We keep losing end-of-line jobs at food and drink packers because we have to buy in the robot. I want our own four-axis palletizing robot arm, with its controller and a gripper that moves whole layers of cartons and crates, many of them open on top. Reckon on 400 a year, priced in the middle of the market. We have our own machining, welding, sheet metal and paint shops, and steady suppliers for castings, forgings, extrusions, gears, mouldings, heat treatment, electronics and drives.

It carries 300 kg at the tool flange, gripper included, and at least 75 kg of that must be left for the layer. Layers are 1,200 x 800 and 1,200 x 1,000 mm. I need 2.8 m of reach from the turning axis to the flange centre, 2.6 m of vertical travel at the flange, and half a turn either way. A loaded quarter turn should take under 2.5 s. Loads stay upright all the way and land within 1 mm every time. At the infeed the layer goes down between machine frames 1.2 m high, and the wrist has to stay above them. Robot and controller share 1.5 x 1.3 m of floor and weigh under 3 tonnes in all. Customers with tall stacks build their own riser.

The halls are dusty. Sites have three-phase mains anywhere from 380 to 575 V, and air at 6 bar. A layer must not drop when air or power fails, and the stops have to satisfy ISO 10218-1. Customers' own tools must fit too, so the flange is 250 mm across, with a 100 mm centring bore, twelve M12 threads on a 200 mm circle and a 10 mm dowel.

## Design

**Keeping 300 kg level at three metres**

Two load cases rule the arm. Held still at full reach, the payload alone tips the base with 300 × 9.81 × 3.14 = 9.2 kN m. Swung at 55°/s (0.96 rad/s), it pulls outward with 0.96² × 3.14 = 2.9 m/s².

A gantry would carry this easily, but its columns must stand outside the pallets, and I have 1.5 × 1.3 m of floor. So it is a jointed arm: a lower arm of 1,220 mm, a forearm of 1,300, and a flange 255 ahead of the wrist pivot. The shoulder sits 390 ahead of the turning axis. With the elbow open to 165° the reach is 390 + 2,498 + 255 = 3,143 mm. I stop at 165° because just beyond it the rear link that moves the forearm would meet its crank; its leverage is down to 600 × sin 15° = 155 mm there anyway. Axes 2 and 3 could pass it within their ranges; a limit on the elbow isn't in the model yet and must be added.

The load must stay upright. A powered tilt axis could do that, but a drive like the wrist's weighs about 34 kg, which adds 34 × 9.81 × 1.3 = 0.43 kN m to axis 3. Levelling rods do it without a motor. One runs from a post on the turret to a lever on the elbow, the other from that lever to the wrist. The payload puts 300 × 9.81 × 0.255 = 750 N m on the wrist pivot. At the worst angle, 16°, the 550 mm lever gives the rear rod 152 mm, so at rest it loads the rod with 4.9 kN. The wrist's own weight and a fast swing add to that, but even the longer rod buckles only at about π² × 170,000 × 120,000 / 1,300² = 120 kN, so slim cast I-sections are enough.

The forearm's motor could sit at the elbow. Motor and reducer weigh about 83 kg, which would cost axis 2 another 83 × 9.81 × 1.22 = 1.0 kN m. I put it at the shoulder, opposite the lower arm's motor, and drive the forearm through a crank and a rear link. Both sides then take the same 5.5 kW motor, reducer and motor plate.

With the lower arm level, I estimate about 11.1 kN m on axis 2, and the reducer is rated at 5.39. A counterweight on a 0.6 m arm that takes 6 kN m would weigh about a tonne and break the 3 t limit. Springs do it instead, pulling between the elbow and a lug 250 above the shoulder. Two nests in series give 41 N/mm. They pull 13 kN upright and 24.3 kN with the arm level, on a lever of 245 mm: 6.0 kN m. About 5.1 is left for the drive, and 5.3 at most, with the arm a little above level.

Axis 3 has no such help. The payload takes 300 × 9.81 × 1.3 = 3.8 kN m, and with wrist and forearm I estimate 5.4, which is all that the reducer is rated for. The peak of 13.4 kN m accelerates the arm. At 100°/s and 236:1 the motor turns at 3,930 rpm, within its 4,000.

Axis 1 has 188:1 from a gear pair and a hollow reducer, with 4.4 kN m rated and 12.25 peak. The loaded arm's inertia is about 6,000 kg m². It speeds up at 2.0 rad/s², and a quarter turn at 55°/s takes 1.64 + 0.48 = 2.1 s.

Axis 4 has 2.4 kN m at peak. All 300 kg at 0.8 m radius would be 192 kg m², which it brings to 190°/s in 0.27 s. Just as a swing of axis 1 reaches full speed, the load is pulled outward at 2.9 m/s² and along its path at 2.0 × 3.14 = 6.3, together 6.9. I estimate the common centre of gripper and layer at 1.1 m under the wrist reducer's bearings, so they are tilted with 300 × 6.9 × 1.1 = 2.3 kN m, against 3.92 allowed.

**Iron, and where it is machined**

Turret, arms, crank, lever, link, rods and wrist body are ductile iron castings. Welded boxes would need a jig, many seams and stress relief before boring; 400 sets a year pay for patterns. Casting asks for 1.5° of draft, 4 mm of stock on machined faces, and openings for the cores. The lower arm is a hollow box with 13 mm walls and five plugged windows, the forearm another, with five oval openings. Legs and table are grey-painted cast iron; four like legs leave room for the controller between them.

Elbow, lever and wrist, and each end of the rear link and the levelling rods, turn on two opposed tapered roller bearings, with shims chosen or ground to measure, so that they have no play. The balancer's two eyes have sealed spherical roller bearings. Shafts are 42CrMo4, turned and ground. Spacers and caps are turned C45. Pinions and centre gears are 16MnCr5, hobbed, case-hardened and ground. Encoder guards are moulded ABS with 3 mm walls.

**Half a turn each way, and still a hard stop**

A fixed stop would take its own width out of the circle. So a dog under the turret pushes a slider along a pocket in the table, and the arm stops at 181° either way. The drive's peak gives 12,250 / 0.265 = 46 kN there, which a steel tube on each end of the slider withstands. In a crash the tube should fold at about 95 kN over 80 mm. That takes 7.6 kJ, and the tube is then renewed. A faulty drive that keeps pushing puts in 46 × 0.08 = 3.7 kJ, which leaves 3.9 for the arm. At 85°/s the arm would bring 6,000 × 1.48² / 2 = 6.6 kJ. A stiffer tube could take that, but would push harder on the main bearings. So axis 1 turns at 55°/s at most, and the arm brings 6,000 × 0.96² / 2 = 2.8 kJ. If a fault speeds it up past that, its torque is cut within 0.2 s, in which the drive puts in 12,250 × 1.16 × 0.2 = 2.8 kJ.

The tube's 95 kN bend the dog with 95,000 × 30 / 13,750 = 207 MPa, which C45 bears, and tip the slider against its cover with 33 kN. The cover's overhang makes about 100 kN of that on the nearest M12 screws. They are of class 12.9, of which two hold 160, and the cover is C45 too. The dog's own four M16 screws get 95 / 4 = 24 kN each across, and the tilt pulls the two farther ones with 95 × 60 / 280 = 20 kN each; even in class 8.8 one holds 91. Axes 2 and 3 meet polyurethane buffers half a degree past their ranges.

**A layer between machine frames**

Suction can't hold open crates, and forks need a gap underneath. I clamp the layer from four sides. Each jaw has a 63 mm cylinder that pulls 980 N at 3.5 bar and 1,680 at 6. Held still at the low setting, a 75 kg layer needs a friction coefficient of 736 / 3,920 = 0.19. Racks keep opposite jaws centred. With 200 mm of stroke per jaw they take 944 to 1,344 by 764 to 1,164 mm.

The bars hang below the cylinders, so gripping twists the guides: 1,680 × 0.40 / 2 = 336 N m on each ball bush, which bears 553. A mast of 180 mm square tube puts the gripper's lowest edge 1.49 m under the flange. With the frame right under the flange that would be about 0.85 m, too short for the machine frames. Decks and guide plates are milled aluminium to save payload; jaws are sawn and welded steel tube.

If power fails, the valves shut in their middle position and trap the air in the cylinders. If the air supply fails, a 5 l tank behind a check valve keeps the pressure.

**Controller, lines and assembly**

The cabinet is 2.5 mm sheet, laser cut and folded, and closed against dust. The amplifier's heat sink stands out into a ducted fan stream, and a heat exchanger on the door cools the inside. A tapped transformer turns 380 to 575 V into 400. Two stop channels ramp the axes down, apply the brakes, and then cut the torque. The amplifier watches the ramp. If an axis doesn't slow down, the amplifier closes its brake and cuts its torque within 0.2 s, so that the arm can't drop.

The harness rises through a 100 mm tube in axis 1, follows the rear rod, and goes through the hollow elbow shaft and the forearm to the wrist. The gripper's cable and hose plug in there and run down the middle of axis 4.

Assembly goes upward: floor plate, controller, legs and table; turret, lowered with its reducer; lower arm and crank, with their reducers pushed in from outside; forearm, lever and wrist; link and rods; balancer, closed in a press and hung with the arm nearly upright; gripper; harness and its covers; cabinet door. Pivots are greased through nipples, and a pin through reamed holes finds the zeros of axes 1 to 3.

**What holds and what doesn't yet**

- Payload 300 kg: to be tested. Axis 3 holds its full rating in the worst pose, without reserve, so full speed is for light loads and short moves. Axis 2 needs 5.3 of its 5.39 kN m. Both rest on estimated weights, which must be added up from the model; if they grow, so must the reducers.
- Layer 75 kg: not shown yet. I put the gripper at about 210 kg, which leaves 90; it may weigh 225 at most, so its parts must be summed. Whether the grip holds a layer at 3.5 bar through a fast swing, and when an emergency stop or a power failure brakes the arm in mid-swing, is to be tested. The controller caps the whole arm's speed and acceleration at what that test allows. A loaded quarter turn must still take under 2.5 s: at 55°/s it takes 1.64 + 0.80 = 2.4 s if the test allows 1.2 rad/s².
- Layer sizes: met, within the jaws' 944 to 1,344 by 764 to 1,164 mm. Reach: met, 3.14 m against 2.8.
- Vertical travel: met at the bare flange, 2.96 m. With this gripper and no riser, its underside rises only to about 1.5 m, and 2.6 m of lift needs a riser of 1.1 m. That stays open until the buyer has answered; if it won't do, the pedestal must grow.
- Half a turn each way, and upright loads: met, with 180° either way before the stop, and levelling rods as long as their arms.
- Quarter turn: 2.1 s worked out, to be tested. Landing within 1 mm: to be tested. One arc minute of play in axis 1 makes 0.9 mm at full reach, so play and flexing must be worked out first.
- Wrist above 1.2 m frames: met, 1.49 m with the gripper right down on the floor. The open jaws measure just over 1.61 × 1.43 m outside and need a wider gap than that; the buyer must say what there is.
- Floor: met, 1.30 × 1.15 m of 1.5 × 1.3. The cabinet door opens only 70° between the legs.
- Mass: met. I budget 2,430 kg; the pieces as drawn come nearer 2,650, of 3,000 allowed.
- Tool flange, mains and air: met, with the brief's sizes, taps from 380 to 575 V and a grip set for 3.5 to 6 bar.
- Dust, holding a layer without air or power, and ISO 10218-1: to be tested. The standard also needs the stop channels' performance level worked out.
- Price: not costed.

Three weak spots remain. The springs see 810 MPa at full lean, so they depend on 54SiCr6 wire, peened and preset; with the arm near level or below it, their coils also run closer together than EN 13906 asks under changing load. New springs with wider gaps must be laid out before release. The crush tube's folding force is only calculated. And I still have to confirm the tilting load on axis 1's main bearings, and the crush tube's sideways push on them in a crash, with their maker. The model's main bearings are still the unconfirmed ones.

design.py (build123d, millimetres) builds the pieces and their assembly, and ends with product, the parts list, where each made piece names the folder of its shop programs. Its other words: bodies: what moves as one, the first standing still; joins: how the copies of a body hold; joints: a tree, each at 0 in the pose drawn; stops: copies that meet at the end of a range; loops: pins that close a linkage; couples: gears, screws, belts and cables; followers: pushed along until they touch; springs: their two ends; order: each copy with the way it comes from, and how far; show: about six seconds of the product at work; stands: false if it is held, hung or bolted down; mounted: what a wall, door or bench holds; pushed: stays until it is moved on; yearly: how many are made in a year; spec: the ratings, loads, sizes and flows of such a product; drives: what moves each axis; tools: tool points with their payload; unit: two parts of one bought reducer or screw; harnesses: wires and cables with their ends, holds and runs, cut to length; tolerances: datums, sizes and fits that matter, by piece. Part 1 of 6:

FILE: design.py
"""Four-axis palletizing robot, 300 kg, on its pedestal, with controller and layer gripper.

The arm is drawn in the side frame: X forward, Y up, Z to the robot's right. Each link has X along it and Z along its pivots.
Pedestal, controller and gripper are drawn in plan: X forward, Y to the left, Z up.
"""
from collections import defaultdict, namedtuple
from functools import cache
from math import acos, asin, atan2, copysign, cos, degrees, dist, pi, radians, sin, tan

from build123d import *


# ---------------------------------------------------------------- axes and links
SHOULDER_HEIGHT, SHOULDER_OFFSET = 1720, 390
LOWER_ARM, FOREARM, CRANK = 1220, 1300, 600
LEVER, LEVER_RISE = 550, 30
WRIST_OFFSET, WRIST_DROP = 255, 160
BALANCER_LUG = 250
LEAN, DIP = -8, -41  # lower arm from upright, forearm from level
LEAN_RANGE, DIP_RANGE = (-44, 100), (-126, 10)
REAR_ROD_Z, FRONT_ROD_Z, BALANCER_Z = -240, -150, 305

# ---------------------------------------------------------------- shop practice
DRAFT, STOCK, LEAD_IN, EDGE_BREAK = 1.5, 4, 0.8, 0.4
SLIP, SNUG, PRESS = 0.04, 0.02, 0.05  # off or on a shaft's diameter
CREST = 0.1  # off a turned thread's major diameter, class 6g: bearings pass over it
CUP_GRIP, RUBBER_GRIP = 0.03, 1.03  # a bearing seat is so much under its ring; a rubber plug is so many times its hole
GROOVE_DEPTH, GROOVE_WIDTH = 0.76, 1.35  # of an O-ring's cord: 24% squeeze, 77% fill
PITCH = {3: 0.5, 4: 0.7, 5: 0.8, 6: 1, 8: 1.25, 10: 1.5, 12: 1.75, 16: 2, 18: 1, 20: 2.5, 22: 1, 24: 3, 60: 2, 90: 2}
CLEAR = {3: 3.4, 4: 4.5, 5: 5.5, 6: 6.6, 8: 9, 10: 11, 12: 13.5, 16: 17.5, 20: 22, 24: 25}
HEAD = {3: 5.5, 4: 7, 5: 8.5, 6: 10, 8: 13, 10: 16, 12: 18, 16: 24, 20: 30, 24: 36}  # ISO 4762
EYE = "eye"  # in an outline, (x, y, r) is a rounded corner and (x, y, r, EYE) a circle about that point

# ---------------------------------------------------------------- pedestal
FLOOR_PLATE, FLOOR_BEVEL = (1300, 1150, 25), 2
ANCHORS = [(x, y) for x in (-600, -200, 200, 600) for y in (-525, 525)] + [(x, y) for x in (-600, 600) for y in (-150, 150)]
LEG_ANGLES = (40, 140, 220, 320)
LEG_HEIGHT, LEG_WIDTH, LEG_WALL, FOOT_HEIGHT = 1184, 140, 12, 31
LEG_SIDE = [(465, 6, 24), (615, 6, 24), (615, 960, 120), (553, 1230, 24), (225, 1230, 24), (465, 880, 480)]
LEG_ROOM = [(465, 30, 30), (615, 30, 30), (615, 960, 120), (572, 1150, 30), (280, 1150, 30), (465, 880, 480)]
FOOT_SIDE = [(400, -5.5, 8), (700, -5.5, 8), (700, 38, 8), (400, 38, 8)]
FOOT_PLAN = [(440, -125, 50), (650, -125, 50), (650, 125, 50), (440, 125, 50)]
FOOT_BOLTS = [(545, -96), (545, 96)]
LEG_BOLTS = [(x, z) for x in (335, 510) for z in (-36, 36)]
LEG_DOWELS = [(340, 0), (505, 0)]  # a round pin and a diamond pin, which takes up their distance
TABLE, TABLE_PAD, TABLE_CORNER = 56, 3, (490, 88)
DECK = 1335  # underside of the turret

# ---------------------------------------------------------------- bought drives
Motor = namedtuple("Motor", "square length spigot circle bolt flange shaft reach key rotor")
LARGE_MOTOR = Motor(174, 200, 114.3, 200, 12, 18, 35, 79, 10, 95)
WRIST_MOTOR = Motor(130, 150, 110, 145, 8, 12, 24, 45, 8, 70)
ENCODER, GUARD = (90, 55), (162, 75, 3)
Reducer = namedtuple("Reducer", "carrier height hollow pilot circle count bolt crank spigot flange ring ring_bolt ball")
TURRET_REDUCER = Reducer(400, 95, 151, 200, 320, 16, 16, 108, 420, 490, 455, 12, 13)
SHOULDER_REDUCER = Reducer(290, 87, 52, 150, 210, 12, 16, 58, 316, 370, 345, 12, 12)
WRIST_REDUCER = Reducer(205, 70, 85, 110, 160, 12, 10, 60, 216, 250, 233, 8, 12)
Gears = namedtuple("Gears", "module pinion wheel width bore circle count bolt")
TURRET_GEARS = Gears(3, 24, 124, 29.5, 150, 174, 8, 8)
WRIST_GEARS = Gears(2, 33, 102, 20, 80, 100, 6, 6)
BACKLASH = 0.16
TURRET_RATIO, SHOULDER_RATIO, WRIST_RATIO = 36.34, 236, 36.75  # of the reducers alone

# ---------------------------------------------------------------- turret, from the deck
HUB = (SHOULDER_OFFSET, SHOULDER_HEIGHT - DECK)
CHEEK_R, CHEEK_WIDTH, CHEEK_SEAT, PLATE_GAP = 210, 102, 42, 5
CHEEKS = [(160, 1), (-80, -1)]  # inner face, side
WEBS = [(35, 1, 60), (130, 26, 60)]  # heel, and both faces from the cheek's inner one; the right web carries the overhung lower arm, and is full to the inside
PLATE_FROM, PLATE_RIM, PLATE_FACE = 70, 30, 36
DECK_PLAN = [(272, -268, 30), (272, 190, 30), (175, 330, 40), (-175, 330, 40), (0, 0, 288, EYE), (-205, -302, 40), (20, -302, 200)]
CHEEK_RIB = [(205, 10, 12), (272, 10, 30), (530, 240, 12), (490, 255, 12)]
NOSE_FACE, CRANK_NOSE_FACE = 462, 425
NOSE_SIDE = [(232, 44, 12), (232, 10, 12), (275, 10, 30), (NOSE_FACE, 70, 12), (NOSE_FACE, 164, 12), (410, 164, 12), (355, 112, 30)]
NOSE_Z, NOSE_PARTING = (-2, 175), 78  # it runs into the right cheek
# A haunch blends the nose into that cheek, clear of the lower arm's sweep. Its sections share their foot, and are z, then front, back and height of the crown
HAUNCH_FOOT, HAUNCH_CORNER = [(292, 30, 12), (456, 80, 20)], 24
HAUNCH = [(105, 455, 400, 158), (140, 461, 390, 172), (153, 472, 375, 188), (164, 505, 345, 220), (190, 505, 345, 220)]
CRANK_NOSE = [(340, 100, 9), (365, 100, 9), (CRANK_NOSE_FACE, 128, 9), (CRANK_NOSE_FACE, 208, 9), (388, 208, 9)]
BRIDGE_FOOT, BRIDGE_SLOPE = (215, 12), 41
POST_SIDE = [(8, 55, 18), (470, 50, 150), (580, -12, 30), (660, 86, 62, EYE), (450, 128, 300), (8, 152, 18)]  # X up, Y rearward
POST_PLAN = [(-40, -250, 5), (445, -250, 120), (575, -306, 60), (780, -306, 5), (780, -170, 5), (-40, -170, 5)]
TOWER_ANGLE, TOWER_HEIGHT, DOME_HEIGHT, GEAR_LEVEL = -117, 170, 95, 35
TURRET_TUBE, WRIST_TUBE = (110, 100, 240), (60, 50, 160)  # outside, bore, length
CAM = (268, 12, 40, 117, 198)  # radius, thickness, height, start, sweep
ZERO_PIN, SHOULDER_ZERO, TURRET_ZERO = 10, (236, 192), (262, 0)  # reamed holes that line up at an axis's zero: size; radius and angle

# ---------------------------------------------------------------- end stops
OVERRUN = 0.5  # degrees from the end of a range to its buffer; the links have room for about 2 more
BUFFERS = {"Buffer": (70, 60, 12), "Large buffer": (100, 60, 12)}  # across, high, stud
# Axis 1 turns a full circle, so its dog pushes a slider to one end or the other of a pocket in the table
SWING, SWING_OVERRUN, DOG_ANGLE = 180, 1, 90
DOG, DOG_FOOT = (247, 280, 50, 69), (170, 30)  # inner and outer radius, width, drop; length, height
SLIDER_AT, SLIDER, SLIDER_HEAD, SLIDER_OFFSET = 277, (60, 100, 48), (32, 36, 22), -12  # radius; across, along, high; the head stands inboard, in the dog's way
# A tube on each end of the slider stands the drive's peak of 46 kN. Struck at speed it folds at about 95 kN over 80, takes 7.6 kJ against 6.5 from the loaded arm at 55 degrees a second and a drive that still pushes, and is renewed
CRUSH = (40, 3, 120, 5)  # across, wall, length, floor
STOP_PAD, STOP_COVER, STOP_WALL = 26, 20, 32

# ---------------------------------------------------------------- links
ARM_SIDE = [(0, 0, 172, EYE), (260, -186, 600), (900, -168, 700), (LOWER_ARM, 0, 106, EYE), (1010, 64, 500), (340, 64, 200), (170, 120, 200)]
ARM_PLAN = [(-220, 2, 20), (690, 2, 150), (950, -155, 150), (1400, -155, 20), (1400, 151, 20), (-220, 151, 20)]
ARM_PARTING, ARM_WALL, ARM_HUB_FACE, ARM_FORK, HEEL_FACE = 77, 13, 155, 1060, 146
ARM_WINDOWS = [(385, -182), (600, -176), (815, -169), (446, 64), (678, 64)]
ARM_PORTS = [(985, -152, -38), (985, -152, 48), (985, 64, 0), (881, 64, 0)]
WINDOW, PORT = 88, 56
WINDOW_COLLAR = (72, 26, 6)  # inside each window, from side wall to side wall: radius, depth from the face, edge
ARM_PAD, ARM_PAD_HALF = (304, 96), 67  # the pad with three spare threads: middle of its face, half its length
EAR_IN, EAR_WEB, EAR_OUT, ELBOW_SEAT, ELBOW_HUB, SEAL_SHOULDER = 88, 112, 165, 125, 82, 3
CRANK_SIDE = [(0, 0, 166, EYE), (235, -12, 110), (345, -2, 130), (470, -62, 120), (CRANK, 0, 62, EYE), (400, 116, 250)]
CRANK_PLAN = [(-220, -67, 5), (720, -67, 5), (720, 68, 5), (465, 68, 60), (300, -6, 150), (-220, -6, 5)]
CRANK_SLOT = [(375, -120, 14), (720, -120, 14), (720, 140, 14), (505, 140, 14), (505, 0, 30)]
CRANK_POCKET = [(175, 22, 14), (350, 26, 150), (455, -24, 14), (470, 58, 14), (390, 86, 200), (175, 114, 14)]
CRANK_HUB_FACE, CRANK_PARTING = -75, -30
LINK_SIDE = [(0, 0, 52, EYE), (255, 74, 260), (965, 74, 260), (LOWER_ARM, 0, 52, EYE), (990, 204, 330), (230, 204, 330)]
LINK_POCKET = [(88, 14, 9), (250, 90, 276), (600, 90, 9), (600, 188, 9), (235, 188, 314), (55, 72, 9)]
REAR_ROD_HALF, FRONT_ROD_HALF = 22, 20  # half the width of their flanges
LINK_SEAM, ROD_RIB = (14, 3), (165, 180)  # a bead across the rear link's back: width, height; a rib across the front rod near each eye: from, to
FOREARM_SIDE = [(-CRANK, 0, 62, EYE), (-400, 38, 500), (-165, 105, 90), (0, 0, 100, EYE), (165, 118, 110), (1110, -100, 500),
                (FOREARM, 0, 80, EYE), (1140, 36, 300), (330, 268, 900), (-190, 318, 420)]
FOREARM_ROOM = [(-474, 6, 26), (-400, 41, 300), (-180, 108, 200), (170, 119, 400), (1085, -93, 26), (1085, 51, 26), (330, 268, 900), (-190, 318, 420), (-497, 131, 26)]
FOREARM_PLAN = [(-720, -67, 5), (-480, -67, 900), (-250, -78, 900), (1010, -78, 250), (1200, -150, 120), (1440, -150, 5),
                (1440, 150, 5), (1200, 150, 120), (1010, 78, 250), (-250, 78, 900), (-480, 67, 900), (-720, 67, 5)]
TAIL_SLOT = [(-720, -120, 14), (-435, -120, 14), (-515, 35, 30), (-515, 170, 14), (-720, 170, 14)]
WRIST_GAP = [(1112, -52, 30), (1168, -100, 50), (1440, -100, 5), (1440, 100, 5), (1168, 100, 50), (1112, 52, 30)]
FOREARM_WALL, OVAL = 11, (120, 56)
OVALS = [(630, 182, -16), (940, 93, -16), (520, 36, 167), (880, -47, 167), (-118, 11, 117)]  # x, y, slope of the face
LEVER_HUB, LEVER_FRONT, LEVER_PARTING = (115, -184, -294), (-234, -187), -210
LEVER_REAR = [(0, 0, 108, EYE), (200, -112, 200), (400, -112, 200), (LEVER, 0, 58, EYE)]
LEVER_SLOT = [(472, -150, 8), (680, -150, 8), (680, 170, 8), (-70, 170, 8), (-70, 111, 8), (472, -20, 20)]
LEVER_POCKET = [(135, -92, 12), (385, -94, 60), (450, -68, 12), (450, -31, 12), (135, 45, 12)]
HORN_SIDE = [(0, 0, 54, EYE), (90, -64, 60), (372, -64, 24), (476, 275, 62, EYE), (100, 72, 120)]
HORN_WINDOWS = [[(150, 40, 9), (285, 40, 12), (285, 128, 12)], [(330, 40, 12), (362, 40, 12), (430, 205, 12), (330, 152, 12)]]
HORN_Z = (-92, -58)
HORN_FIELD = [(105, 30, 9), (385, 30, 9), (447, 222, 9), (420, 256, 9), (105, 62, 9)]  # sunk, so that the braces' edges stand as ribs
WRIST_HUB, WRIST_EAR, WRIST_SEAT = 96, 155, 114
WRIST_UNDER, WRIST_TOP, WRIST_GEAR_LEVEL = -68, 5, -45
FLANGE = (250, 22, 100, 200)  # tool flange: outside, thickness, pilot bore, circle of twelve M12; dowel 10

# ---------------------------------------------------------------- pivots: bore, outside, width
SMALL_BEARING, WRIST_BEARING, ELBOW_BEARING = (40, 68, 19), (60, 95, 23), (90, 140, 32)  # 32008, 32012, 32018
EYE_BEARING = (40, 80, 28)  # BS2-2208-2RS
SHIM = 2  # a pack of DIN 988 rings, made up to the measured gap, 0.2 to 4
EYE_HALF, FORK_HALF, PIN_SEAT, EYE_SHOULDER, LINK_SEAL_FLOOR = 33, 37, 70, 4, 24
PIN, PIN_HEAD, PIN_CIRCLE = 50, (104, 13), 78
PIN_BOSS, EYE_BOSS, ELBOW_BOSS, HUB_BOSS, WRIST_BOSS = 108, 106, 180, 140, 146  # across the faced bosses
ELBOW_CAP, WRIST_CAP, EYE_CAP = (176, 158, 6), (144, 120, 4), (108, 94, 4)  # outside, screw circle, screws
CAP_THICKNESS = 12
LEVER_BEARINGS = (-200, -278)  # outer faces of the two cones
SHAFT_END, SHAFT_BORE = -316, 50
SEALS = {"Table seal": (110, 130, 12), "Elbow seal": (105, 130, 12), "Lever seal": (105, 145, 12), "Wrist seal": (70, 85, 8), "Flange seal": (60, 85, 8), "Link seal": (50, 72, 8)}
TRUNK, TOOL_LINES = 36, 14  # bundles

# ---------------------------------------------------------------- balancer, from the elbow axis
TUBE, TUBE_WALL, TUBE_FROM, TUBE_TO = 245, 12.5, 115, 850
EYE_NECK, BALANCER_ROD, PISTON_FACE = 95, 40, 147
# Two nests in series, 41 N/mm: 13 kN upright and 26 kN at full lean. The wire swings by 215 MPa between upright and a lean of 66 degrees, by 290 to 80 degrees,
# and sees 810 at most. Ends ground, solid at 165; the middle and core springs are wound left-handed
SPRING_WIRE = "54SiCr6, 1600 MPa"
SPRINGS = {"Outer": (212, 20, 6.25, 505), "Middle": (166, 16, 8.25, 505), "Inner": (128, 12.5, 11, 505), "Core": (97, 9.5, 15, 455)}  # outside, wire, active coils, free length
SEAT_STEP, DISC_WEB = 3, 11  # each spring has its own seat; the guide disc lies between the nests
EYE_THREAD = (24, 30, 5)  # size, length, run-out; both eyes are tightened to 80 kN

# ---------------------------------------------------------------- gripper, from the flange face
ADAPTER, MAST_PLATE = (250, 28), 10
MAST, MAST_WALL, MAST_FOOT = 180, 4, -940
MAST_BOLTS = [(a * u, b * v) for u, v in ((110, 62), (62, 110)) for a in (-1, 1) for b in (-1, 1)]
FRAME_REACH = (475, 385, 475, 385)  # to each guide plate's outer face, from which the jaw's sizes count: the jaws take 944 to 1344 by 764 to 1164
FRAME_WIDTH, FRAME_HEIGHT, FRAME_DECK, GUIDE_PLATE = 330, 290, 10, 20
GUIDE_LEVEL, GUIDES, GUIDE_ROD = -735, [(-115, -22), (115, 22)], (40, 6, 525)  # the hollow rods lie high and low in turn, and pass each other
ROD_SEAT, ROD_NOSE = 39.8, (1.5, 5)  # the end that is pressed into the jaw is ground; the other is tapered to enter the bush's seal and balls
GUIDE_BUSH = (65, 230, 101, 83, 13)  # body, length, flange, screw circle, flange's thickness; bears 553 N m, and a grip puts 265 to 336 on it
BUSH_FLOAT = 1  # a jaw's first bush is piloted; the second has this play, and is tightened with the jaw run in
CYLINDER_LEVEL, CYLINDER_BORE, LUG = -1050, 63, (110, 15)
CYLINDER_END = (37, 16, 32)  # ISO 15552, bore 63: WH, thread M16x1.5, its length
COUPLING, COUPLING_BOLTS = (90, 40, 12, 30), [(-32, 0), (32, 0)]  # flange, and height over all
CENTRING_BOX, RACK, RACK_OFFSET = (84, 30), (15, 800), 21  # two racks on one pinion keep opposite jaws at the same distance from the middle
JAW_OPEN, JAW_STROKE = 250, 200
HANGER, HANGER_SPREAD, HANGER_TOP, HANGER_KNEE, HANGER_END = (100, 60, 2), 260, -670, -1085, -1400
SHIN, SHIN_LAP, CROSS_BAR, JAW_BEAM, SLEEVE = (55, 55, 2), 110, (40, 50, 2), (50, 120, 2), (52, 60)
BAR, BAR_LEVELS = (50, 1.5, 880), (-1280, -1450)
FACING, END_PLATE, CAP_SHEET, JAW_PAD = 13, 3, 2, 10

# ---------------------------------------------------------------- controller
CABINET, CABINET_SHEET, CABINET_FOOT = (450, 540, 620), 2.5, 60
BOARD = (150, 140, 1.6)

RIGHT, LEFT, UP, DOWN, FORE, AFT = (0, 0, 1), (0, 0, -1), (0, 1, 0), (0, -1, 0), (1, 0, 0), (-1, 0, 0)
OVER, UNDER = RIGHT, LEFT  # the same two ways, in plan and on turned pieces
SLOPE = tan(radians(DRAFT))


# ================================================================ drawing aids
def polar(r, angle, about=(0, 0)):
    return about[0] + r * cos(radians(angle)), about[1] + r * sin(radians(angle))


def circle_of(d, count, start=0, about=(0, 0)):
    return [polar(d / 2, start + 360 * k / count, about) for k in range(count)]


def level(points, z):
    return [(x, y, z) for x, y in points]


def upright(points, y):
    """Points of a plan, in the side frame."""
    return [(x, y, -left) for x, left in points]


def facing(way, at=(0, 0, 0)):
    return Plane(at, x_dir=(RIGHT if way[1] else UP) if way[0] else FORE, z_dir=way)


def oblong(x0, y0, x1, y1, r):
    return [(x0, y0, r), (x1, y0, r), (x1, y1, r), (x0, y1, r)]


def heading(a, b):
    """Direction of the tangent from circle a to circle b; a negative radius is a hollow."""
    return atan2(b[1] - a[1], b[0] - a[0]) + asin((a[2] - b[2]) / dist(a[:2], b[:2]))


def outline(nodes, inset=0.0):
    """Lines and arcs, anticlockwise round corners and eyes."""
    circles = []
    for k, (x, y, r, *eye) in enumerate(nodes):
        if not eye:
            a, b = [(*n[:2], n[2] if n[3:] else 0) for n in (nodes[k - 1], nodes[(k + 1) % len(nodes)])]
            come = heading(a, (x, y, 0))
            turn = (heading((x, y, 0), b) - come + pi) % (2 * pi) - pi
            r = copysign(r, turn)
            x, y = polar(r / cos(turn / 2), degrees(come + turn / 2) + 90, (x, y))
        circles.append((x, y, r - inset))
    ways = [degrees(heading(a, b)) - 90 for a, b in zip(circles, circles[1:] + circles[:1])]
    edges = []
    for k, (a, b) in enumerate(zip(circles, circles[1:] + circles[:1])):
        turn = (ways[k] - ways[k - 1]) % copysign(360, a[2])
        edges.append(Edge.make_three_point_arc(*(polar(a[2], ways[k - 1] + turn * f, a) for f in (0, 0.5, 1))))
        edges.append(Edge.make_line(polar(a[2], ways[k], a), polar(b[2], ways[k], b)))
    return Wire(edges)


def round_edges(body, radius):
    """Rounds every sharp edge."""
    sides = defaultdict(list)
    for face in body.faces():
        for edge in face.edges():
            sides[edge].append(face.normal_at(edge @ 0.5))
    return body.fillet(radius, [e for e, n in sides.items() if n[0].get_angle(n[-1]) > 25]) if radius else body


def slab(nodes, z0, z1, edge=0, parting=None, inset=0.0):
    """An outline from z0 to z1, drafted away from the parting."""
    parting = (z0 + z1) / 2 if parting is None else parting
    wires = [outline(nodes, inset + SLOPE * abs(z - parting)).moved(Pos(0, 0, z)) for z in sorted({z0, parting, z1})]
    return round_edges(Solid.make_loft(wires, ruled=True), edge)


def shaped(side, plan, parting, edge, inset=0.0):
    """A cast body from its side view (x, y) and its plan (x, z)."""
    blank = slab(side, min(n[1] for n in plan) - 5, max(n[1] for n in plan) + 5, 0, parting, inset)
    width = Solid.extrude(Face(outline(plan, inset)).moved(Plane.XZ.offset(-1500).location), (0, -3000, 0))
    return round_edges((blank & width).solid(), edge)


def boss(at, way, r, height, edge=0):
    cone = Solid.make_cone(r + SLOPE * height, r, height, facing(way, at))
    return cone.fillet(edge, [cone.edges().filter_by(GeomType.CIRCLE).sort_by(SortBy.RADIUS)[0]]) if edge else cone


def rod(at, way, d, length):
    return Solid.make_cylinder(d / 2, length, facing(way, at))


# Machining. "way" points out of the metal, toward the spindle.
Seat = namedtuple("Seat", "at way d height core fit", defaults=(0, False))  # round, from its floor up; a fit has a lead-in
Flat = namedtuple("Flat", "at way length width height corner", defaults=(0,))  # a face, or with a corner radius a pocket
Holes = namedtuple("Holes", "points way d depth kind", defaults=("drill",))  # drill, tap, ream, ream out (to the floor) or sink, from the mouth down
Groove = namedtuple("Groove", "at way d width depth")  # a ring in a face, by its mean diameter
Bevel = namedtuple("Bevel", "at way rim hollow size", defaults=(False, EDGE_BREAK))  # breaks the edge of a boss or an opening; rim is a diameter or an outline


def drilled_depth(holes):
    return holes.depth + {"tap": 3 * PITCH.get(holes.d, 0), "ream": 2}.get(holes.kind, 0)


def drill_size(holes):
    return round(holes.d - {"tap": PITCH.get(holes.d, 0), "ream": 0.2, "ream out": 0.2}.get(holes.kind, 0), 1)


def counterbored(points, way, bolt, depth, sink):
    return [Holes(points, way, CLEAR[bolt], depth + 1), Holes(points, way, HEAD[bolt] + (2 if bolt > 6 else 1), sink, "sink")]


def mouths(points, way, d):
    return [Bevel(at, way, d, True) for at in points]


def grease_hole(at, way, depth):
    return [Holes([at], way, 5, depth), Holes([at], way, 8, 10, "tap")]


def sealed_pilot(face, way, d, depth, core, cord=3):
    """A pilot bore, with a step for an O-ring at its mouth."""
    step = round(GROOVE_DEPTH * cord, 1)
    under = lambda z: tuple(a - z * w for a, w in zip(face, way))
    return [Seat(under(step), way, round(d + 2 * GROOVE_WIDTH * cord, 1), step, core), Seat(under(depth), way, d, depth - step, core, True)]


def seal_groove(face, way, bore, cord=3):
    return Groove(face, way, bore + cord, round(GROOVE_WIDTH * cord), round(GROOVE_DEPTH * cord, 1))


def spun(points):
    return Solid.revolve(Face(Wire.make_polygon([(r, 0, z) for r, z in points])), 360, Axis.Z)


def bevel_line(cut, depth):
    """Where a bevel's slope passes at that depth under its face."""
    inset = (depth - cut.size) * (1 if cut.hollow else -1)
    wire = outline(cut.rim, inset) if isinstance(cut.rim, list) else Wire.make_circle(cut.rim / 2 - inset)
    return wire.moved(Pos(0, 0, -depth))


def bevel_waste(cut):
    slope = Solid.make_loft([bevel_line(cut, depth) for depth in (cut.size + 2, -2)], ruled=True)
    return slope if cut.hollow else Solid.extrude(Face(bevel_line(cut, cut.size + 1)), (0, 0, cut.size + 2)) - slope


def machine(cuts):
    """Takes seats, grooves, bevels, faces and holes out of the part that is being built."""
    for cut in cuts:
        if isinstance(cut, Seat):
            r, h = cut.d / 2, cut.height
            mouth = [(r, h - LEAD_IN), (r + LEAD_IN, h)] if cut.fit else [(r, h)]
            tool, spots = spun([(0, 0), (r, 0), *mouth, (0, h)]), [cut.at]
        elif isinstance(cut, Groove):
            tool, spots = ring(cut.d - cut.width, cut.d + cut.width, -cut.depth, 1), [cut.at]
        elif isinstance(cut, Bevel):
            tool, spots = bevel_waste(cut), [cut.at]
        elif isinstance(cut, Flat):
            rim = outline(oblong(-cut.length / 2, -cut.width / 2, cut.length / 2, cut.width / 2, cut.corner or 1))
            tool, spots = Solid.extrude(Face(rim), (0, 0, cut.height)), [cut.at]
        else:
            r, core, deep = cut.d / 2, drill_size(cut) / 2, drilled_depth(cut)
            pilot = [(core, -deep), (core, -cut.depth)] if deep > cut.depth else []
            point = 0 if cut.kind == "sink" or cut.d > 25 else core / tan(radians(59))
            tool, spots = spun([(0, -deep - point), *pilot, (r, -cut.depth), (r, 2), (0, 2)]), cut.points
        add([tool.moved(facing(cut.way, spot).location) for spot in spots], mode=Mode.SUBTRACT)


def machined(casting, cuts):
    body, cores = casting
    with BuildPart() as piece:
        add(body)
        for core in cores:
            add(core, mode=Mode.SUBTRACT)
        machine(cuts)
    return piece.part


# Turning. A profile is z, d, z, d, ... z, from the lower end up.
# nose: drop and length of a taper at the lower end, and a straight land before it; groove: z, d, z; edge: its chamfers
Turned = namedtuple("Turned", "outside bore cuts nose groove edge", defaults=((), (), (), (), LEAD_IN))


def profile(steps, sign, edge=LEAD_IN):
    """Points (r, z) of a stepped outside (sign 1) or bore (-1), with its edges chamfered; bores to 25 are left as drilled."""
    zs, rs, points = steps[::2], [d / 2 for d in steps[1::2]], []
    for k, r in enumerate(rs):
        for z, j, way in ((zs[k], k - 1, 1), (zs[k + 1], k + 1, -1)):
            c = min(edge, sign * (r - rs[j]) / 2 if 0 <= j < len(rs) else edge) if sign > 0 or r > 12.5 else 0
            points += [(r - sign * c, z), (r, z + way * c)][::way] if c > 0.1 else [(r, z + way * (c > 0))]  # a slight step is a ramp
    return points


def outer_profile(sizes):
    points = profile(sizes.outside, 1, sizes.edge)
    if sizes.nose:
        (drop, length, *land), z, r = sizes.nose, sizes.outside[0], sizes.outside[1] / 2
        points[:2] = [*((r - drop, z + step) for step in (0, *land)), (r, z + sum(land) + length)]
    return points


def turned(sizes):
    inner = profile(sizes.bore or (sizes.outside[0], 0, sizes.outside[-1]), -1, sizes.edge)
    while sizes.bore and any(r == 0 for r, _ in inner) and inner[0][0] == inner[1][0] == inner[2][0] == 0:
        inner.pop(1)
    with BuildPart() as piece:
        with BuildSketch(Plane.XZ):
            Polygon(*outer_profile(sizes), *inner[::-1], align=None)
        revolve(axis=Axis.Z)
        if sizes.groove:
            add(ring(sizes.groove[1], max(sizes.outside[1::2]) + 2, *sizes.groove[::2]), mode=Mode.SUBTRACT)
        machine(sizes.cuts)
    return piece.part


def ring(bore, outside, z0, z1):
    return spun([(bore / 2, z0), (outside / 2, z0), (outside / 2, z1), (bore / 2, z1)])


# Sheet. A folded piece is its middle line in XY, drawn along Z; openings are (leg, along the leg, z, length, height).
Folded = namedtuple("Folded", "line thickness length openings")


def folded(sheet):
    t = sheet.thickness
    with BuildPart() as piece:
        with BuildSketch():
            with BuildLine():
                FilletPolyline(*sheet.line, radius=1.5 * t)
            trace(line_width=t)
        extrude(amount=sheet.length, dir=OVER)
        for leg in sorted({opening[0] for opening in sheet.openings}):
            a, b = Vector(sheet.line[leg]), Vector(sheet.line[leg + 1])
            with BuildSketch(Plane(a, x_dir=b - a, z_dir=(b - a).cross(Vector(OVER)))):
                add([opening_face(*opening[1:]) for opening in sheet.openings if opening[0] == leg])
            extrude(amount=t, both=True, mode=Mode.SUBTRACT)
    return piece.part


def window_corner(length, height):
    return 0.4 * min(length, height, 50)


def window_rim(length, height):
    return oblong(-length / 2, -height / 2, length / 2, height / 2, window_corner(length, height))


def vent_bevels(hat):
    """On the outside of the slots in a hat section's top."""
    x, y = hat.line[2]
    return [Bevel((x + along, y + hat.thickness / 2, z), UP, window_rim(*size), True) for leg, along, z, *size in hat.openings if leg == 2]


def opening_face(x, y, length, height=0):
    """A round hole, or with a height a window with round corners."""
    if not height:
        return Face(Wire.make_circle(length / 2)).moved(Pos(x, y))
    return Face(outline(oblong(x - length / 2, y - height / 2, x + length / 2, y + height / 2, window_corner(length, height))))


Plate = namedtuple("Plate", "nodes thickness openings cuts", defaults=((), ()))


def plate(sizes):
    with BuildPart() as piece:
        with BuildSketch():
            add(Face(outline(sizes.nodes)))
            for opening in sizes.openings:
                add(opening_face(*opening), mode=Mode.SUBTRACT)
        extrude(amount=sizes.thickness)
        machine(sizes.cuts)
    return piece.part


def deburred(sizes):
    """The same plate, with the edges of its outline and its openings broken on both sides."""
    bevels = []
    for way, z in ((OVER, sizes.thickness), (UNDER, 0)):
        bevels.append(Bevel((0, 0, z), way, [(x, y * way[2], r) for x, y, r in sizes.nodes[::way[2]]]))
        bevels += [Bevel((x, y, z), way, window_rim(length, *height) if height else length, True) for x, y, length, *height in sizes.openings]
    return sizes._replace(cuts=[*bevels, *sizes.cuts])


def box_tube(section, length, cuts=()):
    w, h, wall = section
    with BuildPart() as piece:
        with BuildSketch():
            RectangleRounded(w, h, 2 * wall)
            RectangleRounded(w - 2 * wall, h - 2 * wall, wall, mode=Mode.SUBTRACT)
        extrude(amount=length)
        machine(cuts)
    return piece.part


# ================================================================ the linkage in its pose
SHOULDER = (SHOULDER_OFFSET, SHOULDER_HEIGHT)
ELBOW = polar(LOWER_ARM, 90 - LEAN, SHOULDER)
WRIST = polar(FOREARM, DIP, ELBOW)
CRANK_PIN, TAIL_PIN = polar(-CRANK, DIP, SHOULDER), polar(-CRANK, DIP, ELBOW)
POST_PIN, REAR_PIN = polar(LEVER, 180 - LEVER_RISE, SHOULDER), polar(LEVER, 180 - LEVER_RISE, ELBOW)
FRONT_PIN, HORN_PIN = polar(LEVER, LEVER_RISE, ELBOW), polar(LEVER, LEVER_RISE, WRIST)
LUG_PIN = polar(BALANCER_LUG, 90, SHOULDER)
DRAWN_OUT = dist(ELBOW, LUG_PIN) - (LOWER_ARM - BALANCER_LUG)
BALANCER_STROKE = dist(polar(LOWER_ARM, 90 - LEAN_RANGE[1]), (0, BALANCER_LUG)) - (LOWER_ARM - BALANCER_LUG)

# Cable clamps: foot on the casting, way out of it, way of the cable, bore.
CLAMP_HEIGHT = 28
Clamp = namedtuple("Clamp", "at way along bore")
# The clamp on the dome stands inboard of the beam, where tap and plug gauge come straight down to it
TURRET_CLAMPS = {"dome": Clamp((10, DOME_HEIGHT + STOCK, -98), UP, LEFT, 25), "cheek": Clamp((125, 195, 203), UP, (0.6, 0, 0.8), 17),
                 "post foot": Clamp((-98, 290, -250), LEFT, UP, 25), "post head": Clamp((-98, 405, -250), LEFT, UP, 25)}
ROD_CLAMPS = {"rod foot": Clamp((270, 0, -REAR_ROD_HALF), LEFT, FORE, 25), "rod head": Clamp((LOWER_ARM - 410, 19, -57), LEFT, FORE, 25)}
LEVER_CLAMPS = {"lever": Clamp((*polar(250, 137), -292), LEFT, (*polar(1, 140), 0), 25)}
WRIST_CLAMPS = {"wrist": Clamp((WRIST_OFFSET, -42, 204), RIGHT, FORE, 25)}


def clamp_pad(clamp, height):
    return boss(Vector(clamp.at) - Vector(clamp.way) * height, clamp.way, 13, height)


def clamp_holes(clamps):
    return [Holes([c.at], c.way, 8, 14, "tap") for c in clamps.values()]


Stop = namedtuple("Stop", "buffer foot way lanes angle")  # foot and way in the turret's side view, each buffer's z, and the link's angle as it touches
BRIDGE_SEAT = polar(150, BRIDGE_SLOPE, BRIDGE_FOOT)
STOPS = {"J2 forward": Stop("Buffer", (NOSE_FACE + 2, 118), 0, (38, 116), 90 - LEAN_RANGE[1] - OVERRUN),
         "J2 back": Stop("Large buffer", BRIDGE_SEAT, 90 + BRIDGE_SLOPE, (95,), 90 - LEAN_RANGE[0] + OVERRUN),
         "J3 down": Stop("Buffer", (CRANK_NOSE_FACE + 2, 170), 0, (-38,), 180 + DIP_RANGE[0] - OVERRUN),
         "J3 up": Stop("Buffer", BRIDGE_SEAT, 90 + BRIDGE_SLOPE, (-38,), 180 + DIP_RANGE[1] + OVERRUN)}


def buffer_seats():
    return [(stop.buffer, (*stop.foot, z), (*polar(1, stop.way), 0)) for stop in STOPS.values() for z in stop.lanes]


# Lugs, drawn from the middle of the buffer's top: X away from the buffer.
ARM_TOE = [(0, -40, 9), (32, -40, 12), (112, 52, 9), (0, 76, 9)]
CRANK_TOE = [(0, -40, 9), (32, -40, 12), (66, 190, 9), (0, 120, 9)]
HEEL = [(0, 52, 9), (0, -98, 9), (122, -98, 9), (34, 52, 12)]


def lug(name, nodes, z0, z1, parting):
    """On a link, in its own frame."""
    stop = STOPS[name]
    top = Pos(*polar(BUFFERS[stop.buffer][1], stop.way, stop.foot)) * Rot(0, 0, stop.way)
    return slab(nodes, z0, z1, 4, parting).moved(Rot(0, 0, -stop.angle) * Pos(-HUB[0], -HUB[1]) * top)


# ================================================================ pedestal
def swung(points, *angles):
    return [tuple(Vector(p).rotate(Axis.Z, angle))[:2] for angle in angles for p in points]


def at_legs(points):
    return swung(points, *LEG_ANGLES)


CABINET_BOLTS = [(x, y) for x in (-170, 170) for y in (-295, 295)]
FLOOR_RIM = oblong(-FLOOR_PLATE[0] / 2, -FLOOR_PLATE[1] / 2, FLOOR_PLATE[0] / 2, FLOOR_PLATE[1] / 2, 40)
FLOOR = Plate(FLOOR_RIM, FLOOR_PLATE[2], (),
              [Bevel((0, 0, FLOOR_PLATE[2]), OVER, FLOOR_RIM, size=FLOOR_BEVEL), *mouths(level(ANCHORS, FLOOR_PLATE[2]), OVER, CLEAR[20]),
               *(Holes(level(points, FLOOR_PLATE[2]), OVER, d, FLOOR_PLATE[2] + 6, kind) for points, d, kind in ((ANCHORS, CLEAR[20], "drill"), (at_legs(FOOT_BOLTS), 20, "tap"), (CABINET_BOLTS, 8, "tap")))])


def make_floor_plate():
    return plate(FLOOR)


@cache
def leg_casting():
    half = LEG_WIDTH / 2
    with BuildPart() as body:
        add(slab(LEG_SIDE, -half, half, 18))
        add(slab(oblong(100, -100, 800, LEG_HEIGHT + STOCK + 1, 10), -100, 100), mode=Mode.INTERSECT)
        add(shaped(FOOT_SIDE, FOOT_PLAN, 0, 4))
    with BuildPart() as core:
        add(slab(LEG_ROOM, LEG_WALL - half, half - LEG_WALL, 8, inset=LEG_WALL))
        add([rod((540, -80, 0), UP, 80, 160), rod((422, LEG_HEIGHT - 80, 0), UP, 80, 160)])
        add([rod((390, y, 0), FORE, 70, 120) for y in (250, 550)])
    return body.part, [core.part]


LEG_CUTS = [Flat((545, 0, 0), DOWN, 230, 260, 7), Flat((410, LEG_HEIGHT, 0), UP, 340, 150, 7), Holes([(x, LEG_HEIGHT, z) for x, z in LEG_BOLTS], UP, 16, 28, "tap"),
            Holes([(x, LEG_HEIGHT, z) for x, z in LEG_DOWELS], UP, 10, 14, "ream"), *(Flat((545, FOOT_HEIGHT + 12, 76 * way[2]), way, 90, 24, 52, 10) for way in (RIGHT, LEFT))]
LEG_JIG = [Holes([(x, 0, z) for x, z in FOOT_BOLTS], DOWN, CLEAR[20], 40)]


def make_leg():
    return machined(leg_casting(), LEG_CUTS + LEG_JIG)


SLIDER_TRAVEL = round((DOG[2] + SLIDER_HEAD[1]) / 2 + DOG[1] * tan(radians(SWING_OVERRUN)))
POCKET_END = SLIDER_TRAVEL + SLIDER[1] / 2 + CRUSH[2]
STOP_POCKET = oblong(SLIDER_AT - SLIDER[0] / 2, -POCKET_END, SLIDER_AT + SLIDER[0] / 2, POCKET_END, 10.5)
RIM_FROM, RIM_TO = 254, SLIDER_AT + SLIDER[0] / 2 + STOP_WALL  # the rim is open toward the reducer
STOP_RIM, STOP_TOP = oblong(RIM_FROM, -POCKET_END - STOP_WALL, RIM_TO, POCKET_END + STOP_WALL, 34), TABLE - TABLE_PAD + STOP_PAD
STOP_BOLTS = [(RIM_TO - STOP_WALL / 2, y) for y in (-190, -90, -45, 0, 45, 90, 190)]
STOP_PLACE = Rot(0, 0, DOG_ANGLE + 180)
TABLE_BOSS = 410
LEG_PADS = [[(*swung([(x, y)], angle)[0], r) for x, y, r in oblong(250, -72, 545, 72, 45)] for angle in LEG_ANGLES]


@cache
def table_casting():
    corners = [(*polar(TABLE_CORNER[0], angle), TABLE_CORNER[1], EYE) for angle in LEG_ANGLES]
    waists = [(0, 335, 500), (-400, 0, 500), (0, -335, 500), (400, 0, 500)]
    with BuildPart() as body:
        add(slab([node for pair in zip(corners, waists) for node in pair], TABLE_PAD, TABLE - TABLE_PAD, 6))
        add(boss((0, 0, TABLE - 10), OVER, TABLE_BOSS / 2, 10 + TABLE_PAD))
        add([slab(pad, -TABLE_PAD, 10, parting=10, inset=-10 * SLOPE) for pad in LEG_PADS])
        add(slab(STOP_RIM, TABLE - 10, STOP_TOP, parting=TABLE - 10).moved(STOP_PLACE))
        add(slab(STOP_POCKET, STOP_TOP - SLIDER[2] + 3, STOP_TOP + 1, parting=STOP_TOP + 1, inset=3).moved(STOP_PLACE), mode=Mode.SUBTRACT)
    return body.part, [rod((0, 0, -40), OVER, 106, TABLE + 80)]


def carrier_bolts(reducer, about=(0, 0)):
    return circle_of(reducer.circle, reducer.count, 180 / reducer.count, about)


BATTERY_BOX_AT, BATTERY_BOLTS = (-305, 35), [(-60, -67), (-60, 67), (60, -67), (60, 67)]
TABLE_EARTH, TABLE_PORT, LIFTING_EYES = (-150, 240), (0, -73), at_legs([(548, 0)])
TABLE_SEAL_FLOOR = 37  # the seal goes in from below, and is renewed from there
SWITCH_AT, SWITCH_BOLTS = (335, 148), [(22, -18), (22, 18)]
OPEN_SINKS = [(x, y) for x, y in at_legs(LEG_BOLTS) if y > 0 or abs(x) > POCKET_END + STOP_WALL]  # the other two lie against the rim of the stop
TABLE_CUTS = [*(Flat((*p, 0), UNDER, 300, 290, TABLE_PAD) for p in at_legs([(398, 0)])), *counterbored(level(carrier_bolts(TURRET_REDUCER), TABLE_PAD), UNDER, 16, TABLE, 17),
              Holes([(BATTERY_BOX_AT[0] + x, BATTERY_BOX_AT[1] + y, TABLE_PAD) for x, y in BATTERY_BOLTS] + [(*TABLE_EARTH, TABLE_PAD)], UNDER, 6, 16, "tap"),
              Seat((0, 0, TABLE), OVER, 420, TABLE_PAD + 1, 106), Seat((0, 0, 2), OVER, 116, TABLE - 2, 106),
              *sealed_pilot((0, 0, TABLE), OVER, TURRET_REDUCER.pilot, 7, 116), Seat((0, 0, TABLE_SEAL_FLOOR), UNDER, SEALS["Table seal"][1], TABLE_SEAL_FLOOR - TABLE_PAD, 106, True),
              Holes([(*TABLE_PORT, TABLE_PAD)], UNDER, 6, TABLE - 8), Holes([(*TABLE_PORT, TABLE_PAD)], UNDER, 8, 10, "tap"), Holes(level(at_legs(LEG_DOWELS), 0), UNDER, 10, 13, "ream"),
              Holes([(*polar(*TURRET_ZERO), TABLE_PAD)], UNDER, ZERO_PIN, TABLE, "ream"),
              Holes(level(at_legs(LEG_BOLTS), 0), UNDER, CLEAR[16], 40), Holes(level(at_legs(LEG_BOLTS), TABLE - TABLE_PAD), OVER, HEAD[16] + 2, 17, "sink"),
              Holes([tuple(Vector(SWITCH_AT[0] + x, y, TABLE - TABLE_PAD).rotate(Axis.Z, SWITCH_AT[1])) for x, y in SWITCH_BOLTS], OVER, 6, 16, "tap"),
              Bevel((0, 0, TABLE), OVER, TABLE_BOSS), *(Bevel((0, 0, 0), UNDER, pad) for pad in LEG_PADS),
              *mouths(level(OPEN_SINKS, TABLE - TABLE_PAD), OVER, HEAD[16] + 2), *mouths(level(carrier_bolts(TURRET_REDUCER), TABLE_PAD), UNDER, HEAD[16] + 2)]
TABLE_JIG = [Holes(level(LIFTING_EYES, TABLE - TABLE_PAD), OVER, 20, 32, "tap"), Holes(level(swung(STOP_BOLTS, DOG_ANGLE + 180), STOP_TOP), OVER, 12, 33, "tap")]


def make_table():
    with BuildPart() as piece:
        add(machined(table_casting(), TABLE_CUTS + TABLE_JIG))
        extrude(Face(outline(STOP_POCKET)).moved(STOP_PLACE * Pos(0, 0, STOP_TOP)), -SLIDER[2], mode=Mode.SUBTRACT)
    return piece.part


SLIDER_BODY = oblong(0.1 - SLIDER[0] / 2, -SLIDER[1] / 2, SLIDER[0] / 2 - 0.1, SLIDER[1] / 2, 3)
SLIDER_TOP = oblong(SLIDER_OFFSET - SLIDER_HEAD[0] / 2, -SLIDER_HEAD[1] / 2, SLIDER_OFFSET + SLIDER_HEAD[0] / 2, SLIDER_HEAD[1] / 2, 3)
SLIDER_STUD = SLIDER[2] - 2 - CRUSH[0] / 2  # as high as the cover allows, near the line of the blow
SLIDER_HOLES = [Holes([(0, way[1] * SLIDER[1] / 2, SLIDER_STUD)], way, 10, 18, "tap") for way in (UP, DOWN)]
CRUSH_TUBE = Turned((0, CRUSH[0], CRUSH[2]), (0, CLEAR[10], CRUSH[3], CRUSH[0] - 2 * CRUSH[1], CRUSH[2]))
# The blow tips the slider against the cover with 33 kN. The cover is notched for the dog, and for the head's way until a tube is spent.
NOTCH = (DOG[1] + 4, 150)
LID_RIM = [*STOP_RIM, (RIM_FROM, NOTCH[1], 5), (*NOTCH, 10), (NOTCH[0], -NOTCH[1], 10), (RIM_FROM, -NOTCH[1], 5)]
STOP_LID = Plate(LID_RIM, STOP_COVER, (), [Bevel((0, 0, STOP_COVER), OVER, LID_RIM), Holes(level(STOP_BOLTS, STOP_COVER), OVER, CLEAR[12], STOP_COVER + 1)])
DOG_BOLTS = [polar((DOG[0] + DOG[1]) / 2, DOG_ANGLE + angle) for angle in (-15, -9, 9, 15)]
DOG_HOLES = [Holes(level(DOG_BOLTS, 0), OVER, CLEAR[16], DOG_FOOT[1] + 1)]


def dog_plan(length):
    """A stretch of the ring between the reducer's case and the zone switch."""
    with BuildSketch(mode=Mode.PRIVATE) as plan:
        Circle(DOG[1])
        Circle(DOG[0], mode=Mode.SUBTRACT)
        Rectangle(2 * DOG[1], length, DOG_ANGLE, (Align.MIN, Align.CENTER), mode=Mode.INTERSECT)
    return plan.face()


def make_stop_slider():
    with BuildPart() as piece:
        extrude(Face(outline(SLIDER_BODY)), SLIDER[2] - 1)
        extrude(Face(outline(SLIDER_TOP)), SLIDER[2] + SLIDER_HEAD[2])
        machine(SLIDER_HOLES)
    return piece.part


def make_stop_cover():
    return plate(STOP_LID)


def make_crush_tube():
    return turned(CRUSH_TUBE)


def make_stop_dog():
    with BuildPart() as piece:
        extrude(dog_plan(DOG_FOOT[0]), DOG_FOOT[1], UNDER)
        extrude(dog_plan(DOG[2]), DOG[3], UNDER)
        machine(DOG_HOLES)
    return piece.part


# ================================================================ turret
def centres(gears):
    return gears.module * (gears.pinion + gears.wheel) / 2


def pin_seat(at, middle, way, through):
    """Seat, bore and threads for a flanged pin; middle is the plane of the eye that it carries."""
    face = middle + PIN_SEAT * way[2]
    return [Seat((*at, face), way, PIN_HEAD[0] + (24 if through > 60 else 4), 24 if through < 60 else STOCK + 1),
            Seat((*at, face - through * way[2]), way, PIN, through, 0, True), Holes(level(circle_of(PIN_CIRCLE, 4, 45, at), face), way, 8, 18, "tap")]


TOWER = polar(centres(TURRET_GEARS), TOWER_ANGLE)
POST_EYE, LUG_EYE = polar(LEVER, 180 - LEVER_RISE, HUB), polar(BALANCER_LUG, 90, HUB)
TURRET_CASE_HOLES = circle_of(TURRET_REDUCER.ring, 24, 3)
TURRET_RING = [p for p in TURRET_CASE_HOLES if dist(p, TOWER) > 100]  # the holes under the pinion stay empty
CAM_BOLTS = [polar(CAM[0], CAM[3] + 11 + 44 * k) for k in range(5)]
DOME_PORT, DOME_EARTH, DUCT_BOLTS = (-150, 40), (-120, 110), [(-15, 314), (135, 314)]
ZERO_EYE, ZERO_EAR = polar(*SHOULDER_ZERO, HUB), (10, 32)
SCALE, SCALE_AT, SCALE_BOLTS = (24, 100, 1.5), (HUB[0] - CHEEK_R - 2, HUB[1] + 35, 214), [(0, -42), (0, 42)]  # the vernier plate of axis 2
DECK_BOSS, DOME_BOSS, LUG_BOSS, LUG_FACE = 556, 144, 80, 270
DECK_PARTING = 15.5
TOWER_FOOT = (95, 26)  # half width, corner radius
SERVICE_PAD = (195, 232, 64)  # angle, radius and height of four spare threads on the dome


def tower_plan(height):
    half, corner = (size - SLOPE * (height - 20) for size in TOWER_FOOT)
    return oblong(-half, -half, half, half, corner)

@cache
def turret_casting():
    plan, (tx, ty) = facing(UP).location, TOWER
    with BuildPart() as body:
        add(slab(DECK_PLAN, 3, 28, 5, DECK_PARTING).moved(plan))
        add([boss((0, DECK_PARTING, 0), DOWN, DECK_BOSS / 2, DECK_PARTING + STOCK), boss((0, 20, 0), UP, 250, 28, 6)])
        add(boss((0, 40, 0), UP, 210, DOME_HEIGHT - STOCK - 40, 18))
        add(boss((0, 80, 0), UP, DOME_BOSS / 2, DOME_HEIGHT + STOCK - 80))
        add(slab(tower_plan(20), 20, TOWER_HEIGHT + STOCK, parting=20).moved(plan * Pos(tx, ty)))
        for (inner, side), (heel, *faces) in zip(CHEEKS, WEBS):
            z0, z1 = sorted((inner, inner + side * CHEEK_WIDTH))
            web = [(heel, 12, 14), (255, 12, 30), (*HUB, CHEEK_R - 14, EYE), (185, 200, 40), (heel, 165, 24)]
            add(round_edges(rod((*HUB, z0), RIGHT, 2 * CHEEK_R, CHEEK_WIDTH), 10))
            add(slab(web, *sorted(inner + side * z for z in faces), 8))
            add(slab(CHEEK_RIB, z0 + 3, z1 - 3, 8))
            add(slab([(*ZERO_EYE, 18, EYE), (*polar(CHEEK_R - 5, SHOULDER_ZERO[1], HUB), 26, EYE)], *sorted(inner + side * z for z in ZERO_EAR)))
        add([slab(NOSE_SIDE, *NOSE_Z, 8, NOSE_PARTING), slab(CRANK_NOSE, -92, 0, 6)])
        add(Solid.make_loft([outline([*HAUNCH_FOOT, *((x, top, HAUNCH_CORNER) for x in ends)]).moved(Pos(0, 0, z)) for z, *ends, top in HAUNCH], ruled=True))
        add([boss(Vector(at) - Vector(way) * 12, way, BUFFERS[name][0] / 2 - 1, 12) for name, at, way in buffer_seats()])
        add(slab(oblong(SCALE_AT[0], SCALE_AT[1] - 54, SCALE_AT[0] + 26, SCALE_AT[1] + 54, 4), SCALE_AT[2] - 14, SCALE_AT[2] + 14))
        add(slab(oblong(190, -66, SERVICE_PAD[1], 66, 8), 44, 82, parting=44).moved(plan * Rot(0, 0, SERVICE_PAD[0])))
        add([clamp_pad(TURRET_CLAMPS["cheek"], 30), clamp_pad(TURRET_CLAMPS["dome"], 12)])
        add(slab([(*BRIDGE_FOOT, 12), (268, 12, 20), (420, 150, 9), (*polar(234, BRIDGE_SLOPE, BRIDGE_FOOT), 9)], -90, 170))  # bridge between the cheeks
        add(rod((402, 94, -6), RIGHT, 40, 200), mode=Mode.SUBTRACT)  # the nose is cored out
        add(slab([(305, 560, 14), (475, 560, 14), (*LUG_EYE, 54, EYE)], 200, 256, 10))
        add(boss((*LUG_EYE, LUG_FACE - 20), RIGHT, LUG_BOSS / 2, 20 + STOCK))
        add(shaped(POST_SIDE, POST_PLAN, -215, 12).rotate(Axis.Z, 90))
        add(boss((*POST_EYE, -300), LEFT, PIN_BOSS / 2, 10 + STOCK))
        add(slab([(-120, 370, 14), (-58, 370, 12), (-50, 452, 55), (300, 452, 14), (300, 572, 14), (-120, 572, 14)], -178, -148, 8))  # beam from the post to the left cheek
        add(slab(oblong(-112, 558, 350, 584, 10), -196, -112, 6))
    with BuildPart() as gear_room:
        add(rod((0, -50, 0), UP, 392, 124))
        add([rod((0, 60, 0), UP, 100, 90), rod((tx, 120, -ty), UP, 104, 110)])
        add(slab(oblong(tx - 70, ty - 70, tx + 70, ty + 70, 40), 13, 138, 10).moved(plan))
    with BuildPart() as post_room:
        add(slab(oblong(-190, 594, 60, 760, 10), REAR_ROD_Z - FORK_HALF, REAR_ROD_Z + FORK_HALF))
        add(slab([(-128, 50, 12), (-72, 50, 12), (-66, 470, 12), (-30, 610, 12), (-122, 610, 12), (-112, 450, 12)], -229, -188, 6))
        add(slab([(-108, 500, 10), (-62, 500, 10), (-40, 604, 10), (-116, 604, 10)], -258, -220, 6))
        add([rod((-90, y, -209), FORE, 34, 70) for y in (200, 380)])
    bores = [spun([(0, -30), (153, -30), (153, CHEEK_SEAT + STOCK), (185, CHEEK_SEAT + STOCK), (185, 140), (0, 140)]).moved(facing((0, 0, side), (*HUB, inner)).location)
             for inner, side in CHEEKS]
    return body.part, [gear_room.part, post_room.part, *bores, rod((*LUG_EYE, 170), RIGHT, 40, 130)]


def case_bolts(about=(0, 0)):
    return circle_of(SHOULDER_REDUCER.ring, 24, 7.5, about)  # both sides take the same reducer


CHEEK_MOUTH = SHOULDER_REDUCER.flange + 2 * PLATE_GAP


def cheek_cuts(inner, side):
    way, seat = (0, 0, side), inner + side * CHEEK_SEAT
    return [Seat((*HUB, seat), way, CHEEK_MOUTH, CHEEK_WIDTH - CHEEK_SEAT + 16, 306), Bevel((*HUB, inner + side * CHEEK_WIDTH), way, CHEEK_MOUTH, True),
            Seat((*HUB, inner - side), way, SHOULDER_REDUCER.spigot, CHEEK_SEAT + 1, 306, True),
            Holes(level(case_bolts(HUB), seat), way, 12, 24, "tap"), Holes([(*ZERO_EYE, inner + side * ZERO_EAR[1])], way, ZERO_PIN, 24, "ream")]


TURRET_CUTS = [Seat((0, 0, 0), DOWN, 566, STOCK + 1, 392), *sealed_pilot((0, 0, 0), DOWN, TURRET_REDUCER.spigot, 8, 392),
               Holes(upright(TURRET_RING, 0), DOWN, 10.2, 52), Holes(upright(TURRET_RING, 0), DOWN, 12, 24, "tap"), Holes(upright(CAM_BOLTS, 0), DOWN, 6, 13, "tap"),
               Holes(upright([polar(*TURRET_ZERO)], 0), DOWN, ZERO_PIN, 14, "ream"),
               Seat((0, DOME_HEIGHT, 0), UP, 150, STOCK + 1, 100), Seat((0, 72, 0), UP, TURRET_TUBE[0], DOME_HEIGHT - 72, 100, True),
               Flat(*upright([TOWER], TOWER_HEIGHT), UP, 190, 190, STOCK), *sealed_pilot(*upright([TOWER], TOWER_HEIGHT), UP, LARGE_MOTOR.spigot, 8, 104, 2),
               Holes(upright(circle_of(LARGE_MOTOR.circle, 4, 45, TOWER), TOWER_HEIGHT), UP, 12, 21, "tap"),
               *cheek_cuts(*CHEEKS[0]), Seat((*LUG_EYE, LUG_FACE), RIGHT, 86, STOCK + 1, 40), Seat((*LUG_EYE, 198), RIGHT, PIN, 72, 40, True),
               Seat((*HUB, CHEEKS[1][0] - CHEEK_WIDTH), LEFT, CHEEK_MOUTH + 6, 16, CHEEK_MOUTH),  # trims the beam's tip out of the chamfer mill's way
              *cheek_cuts(*CHEEKS[1]), *pin_seat(POST_EYE, REAR_ROD_Z, LEFT, 142),
              Bevel((0, 0, 0), DOWN, DECK_BOSS), Bevel((0, DOME_HEIGHT, 0), UP, DOME_BOSS), Bevel(*upright([TOWER], TOWER_HEIGHT), UP, tower_plan(TOWER_HEIGHT)),
              Bevel((*LUG_EYE, LUG_FACE), RIGHT, LUG_BOSS), Bevel((*POST_EYE, REAR_ROD_Z - PIN_SEAT), LEFT, PIN_BOSS)]
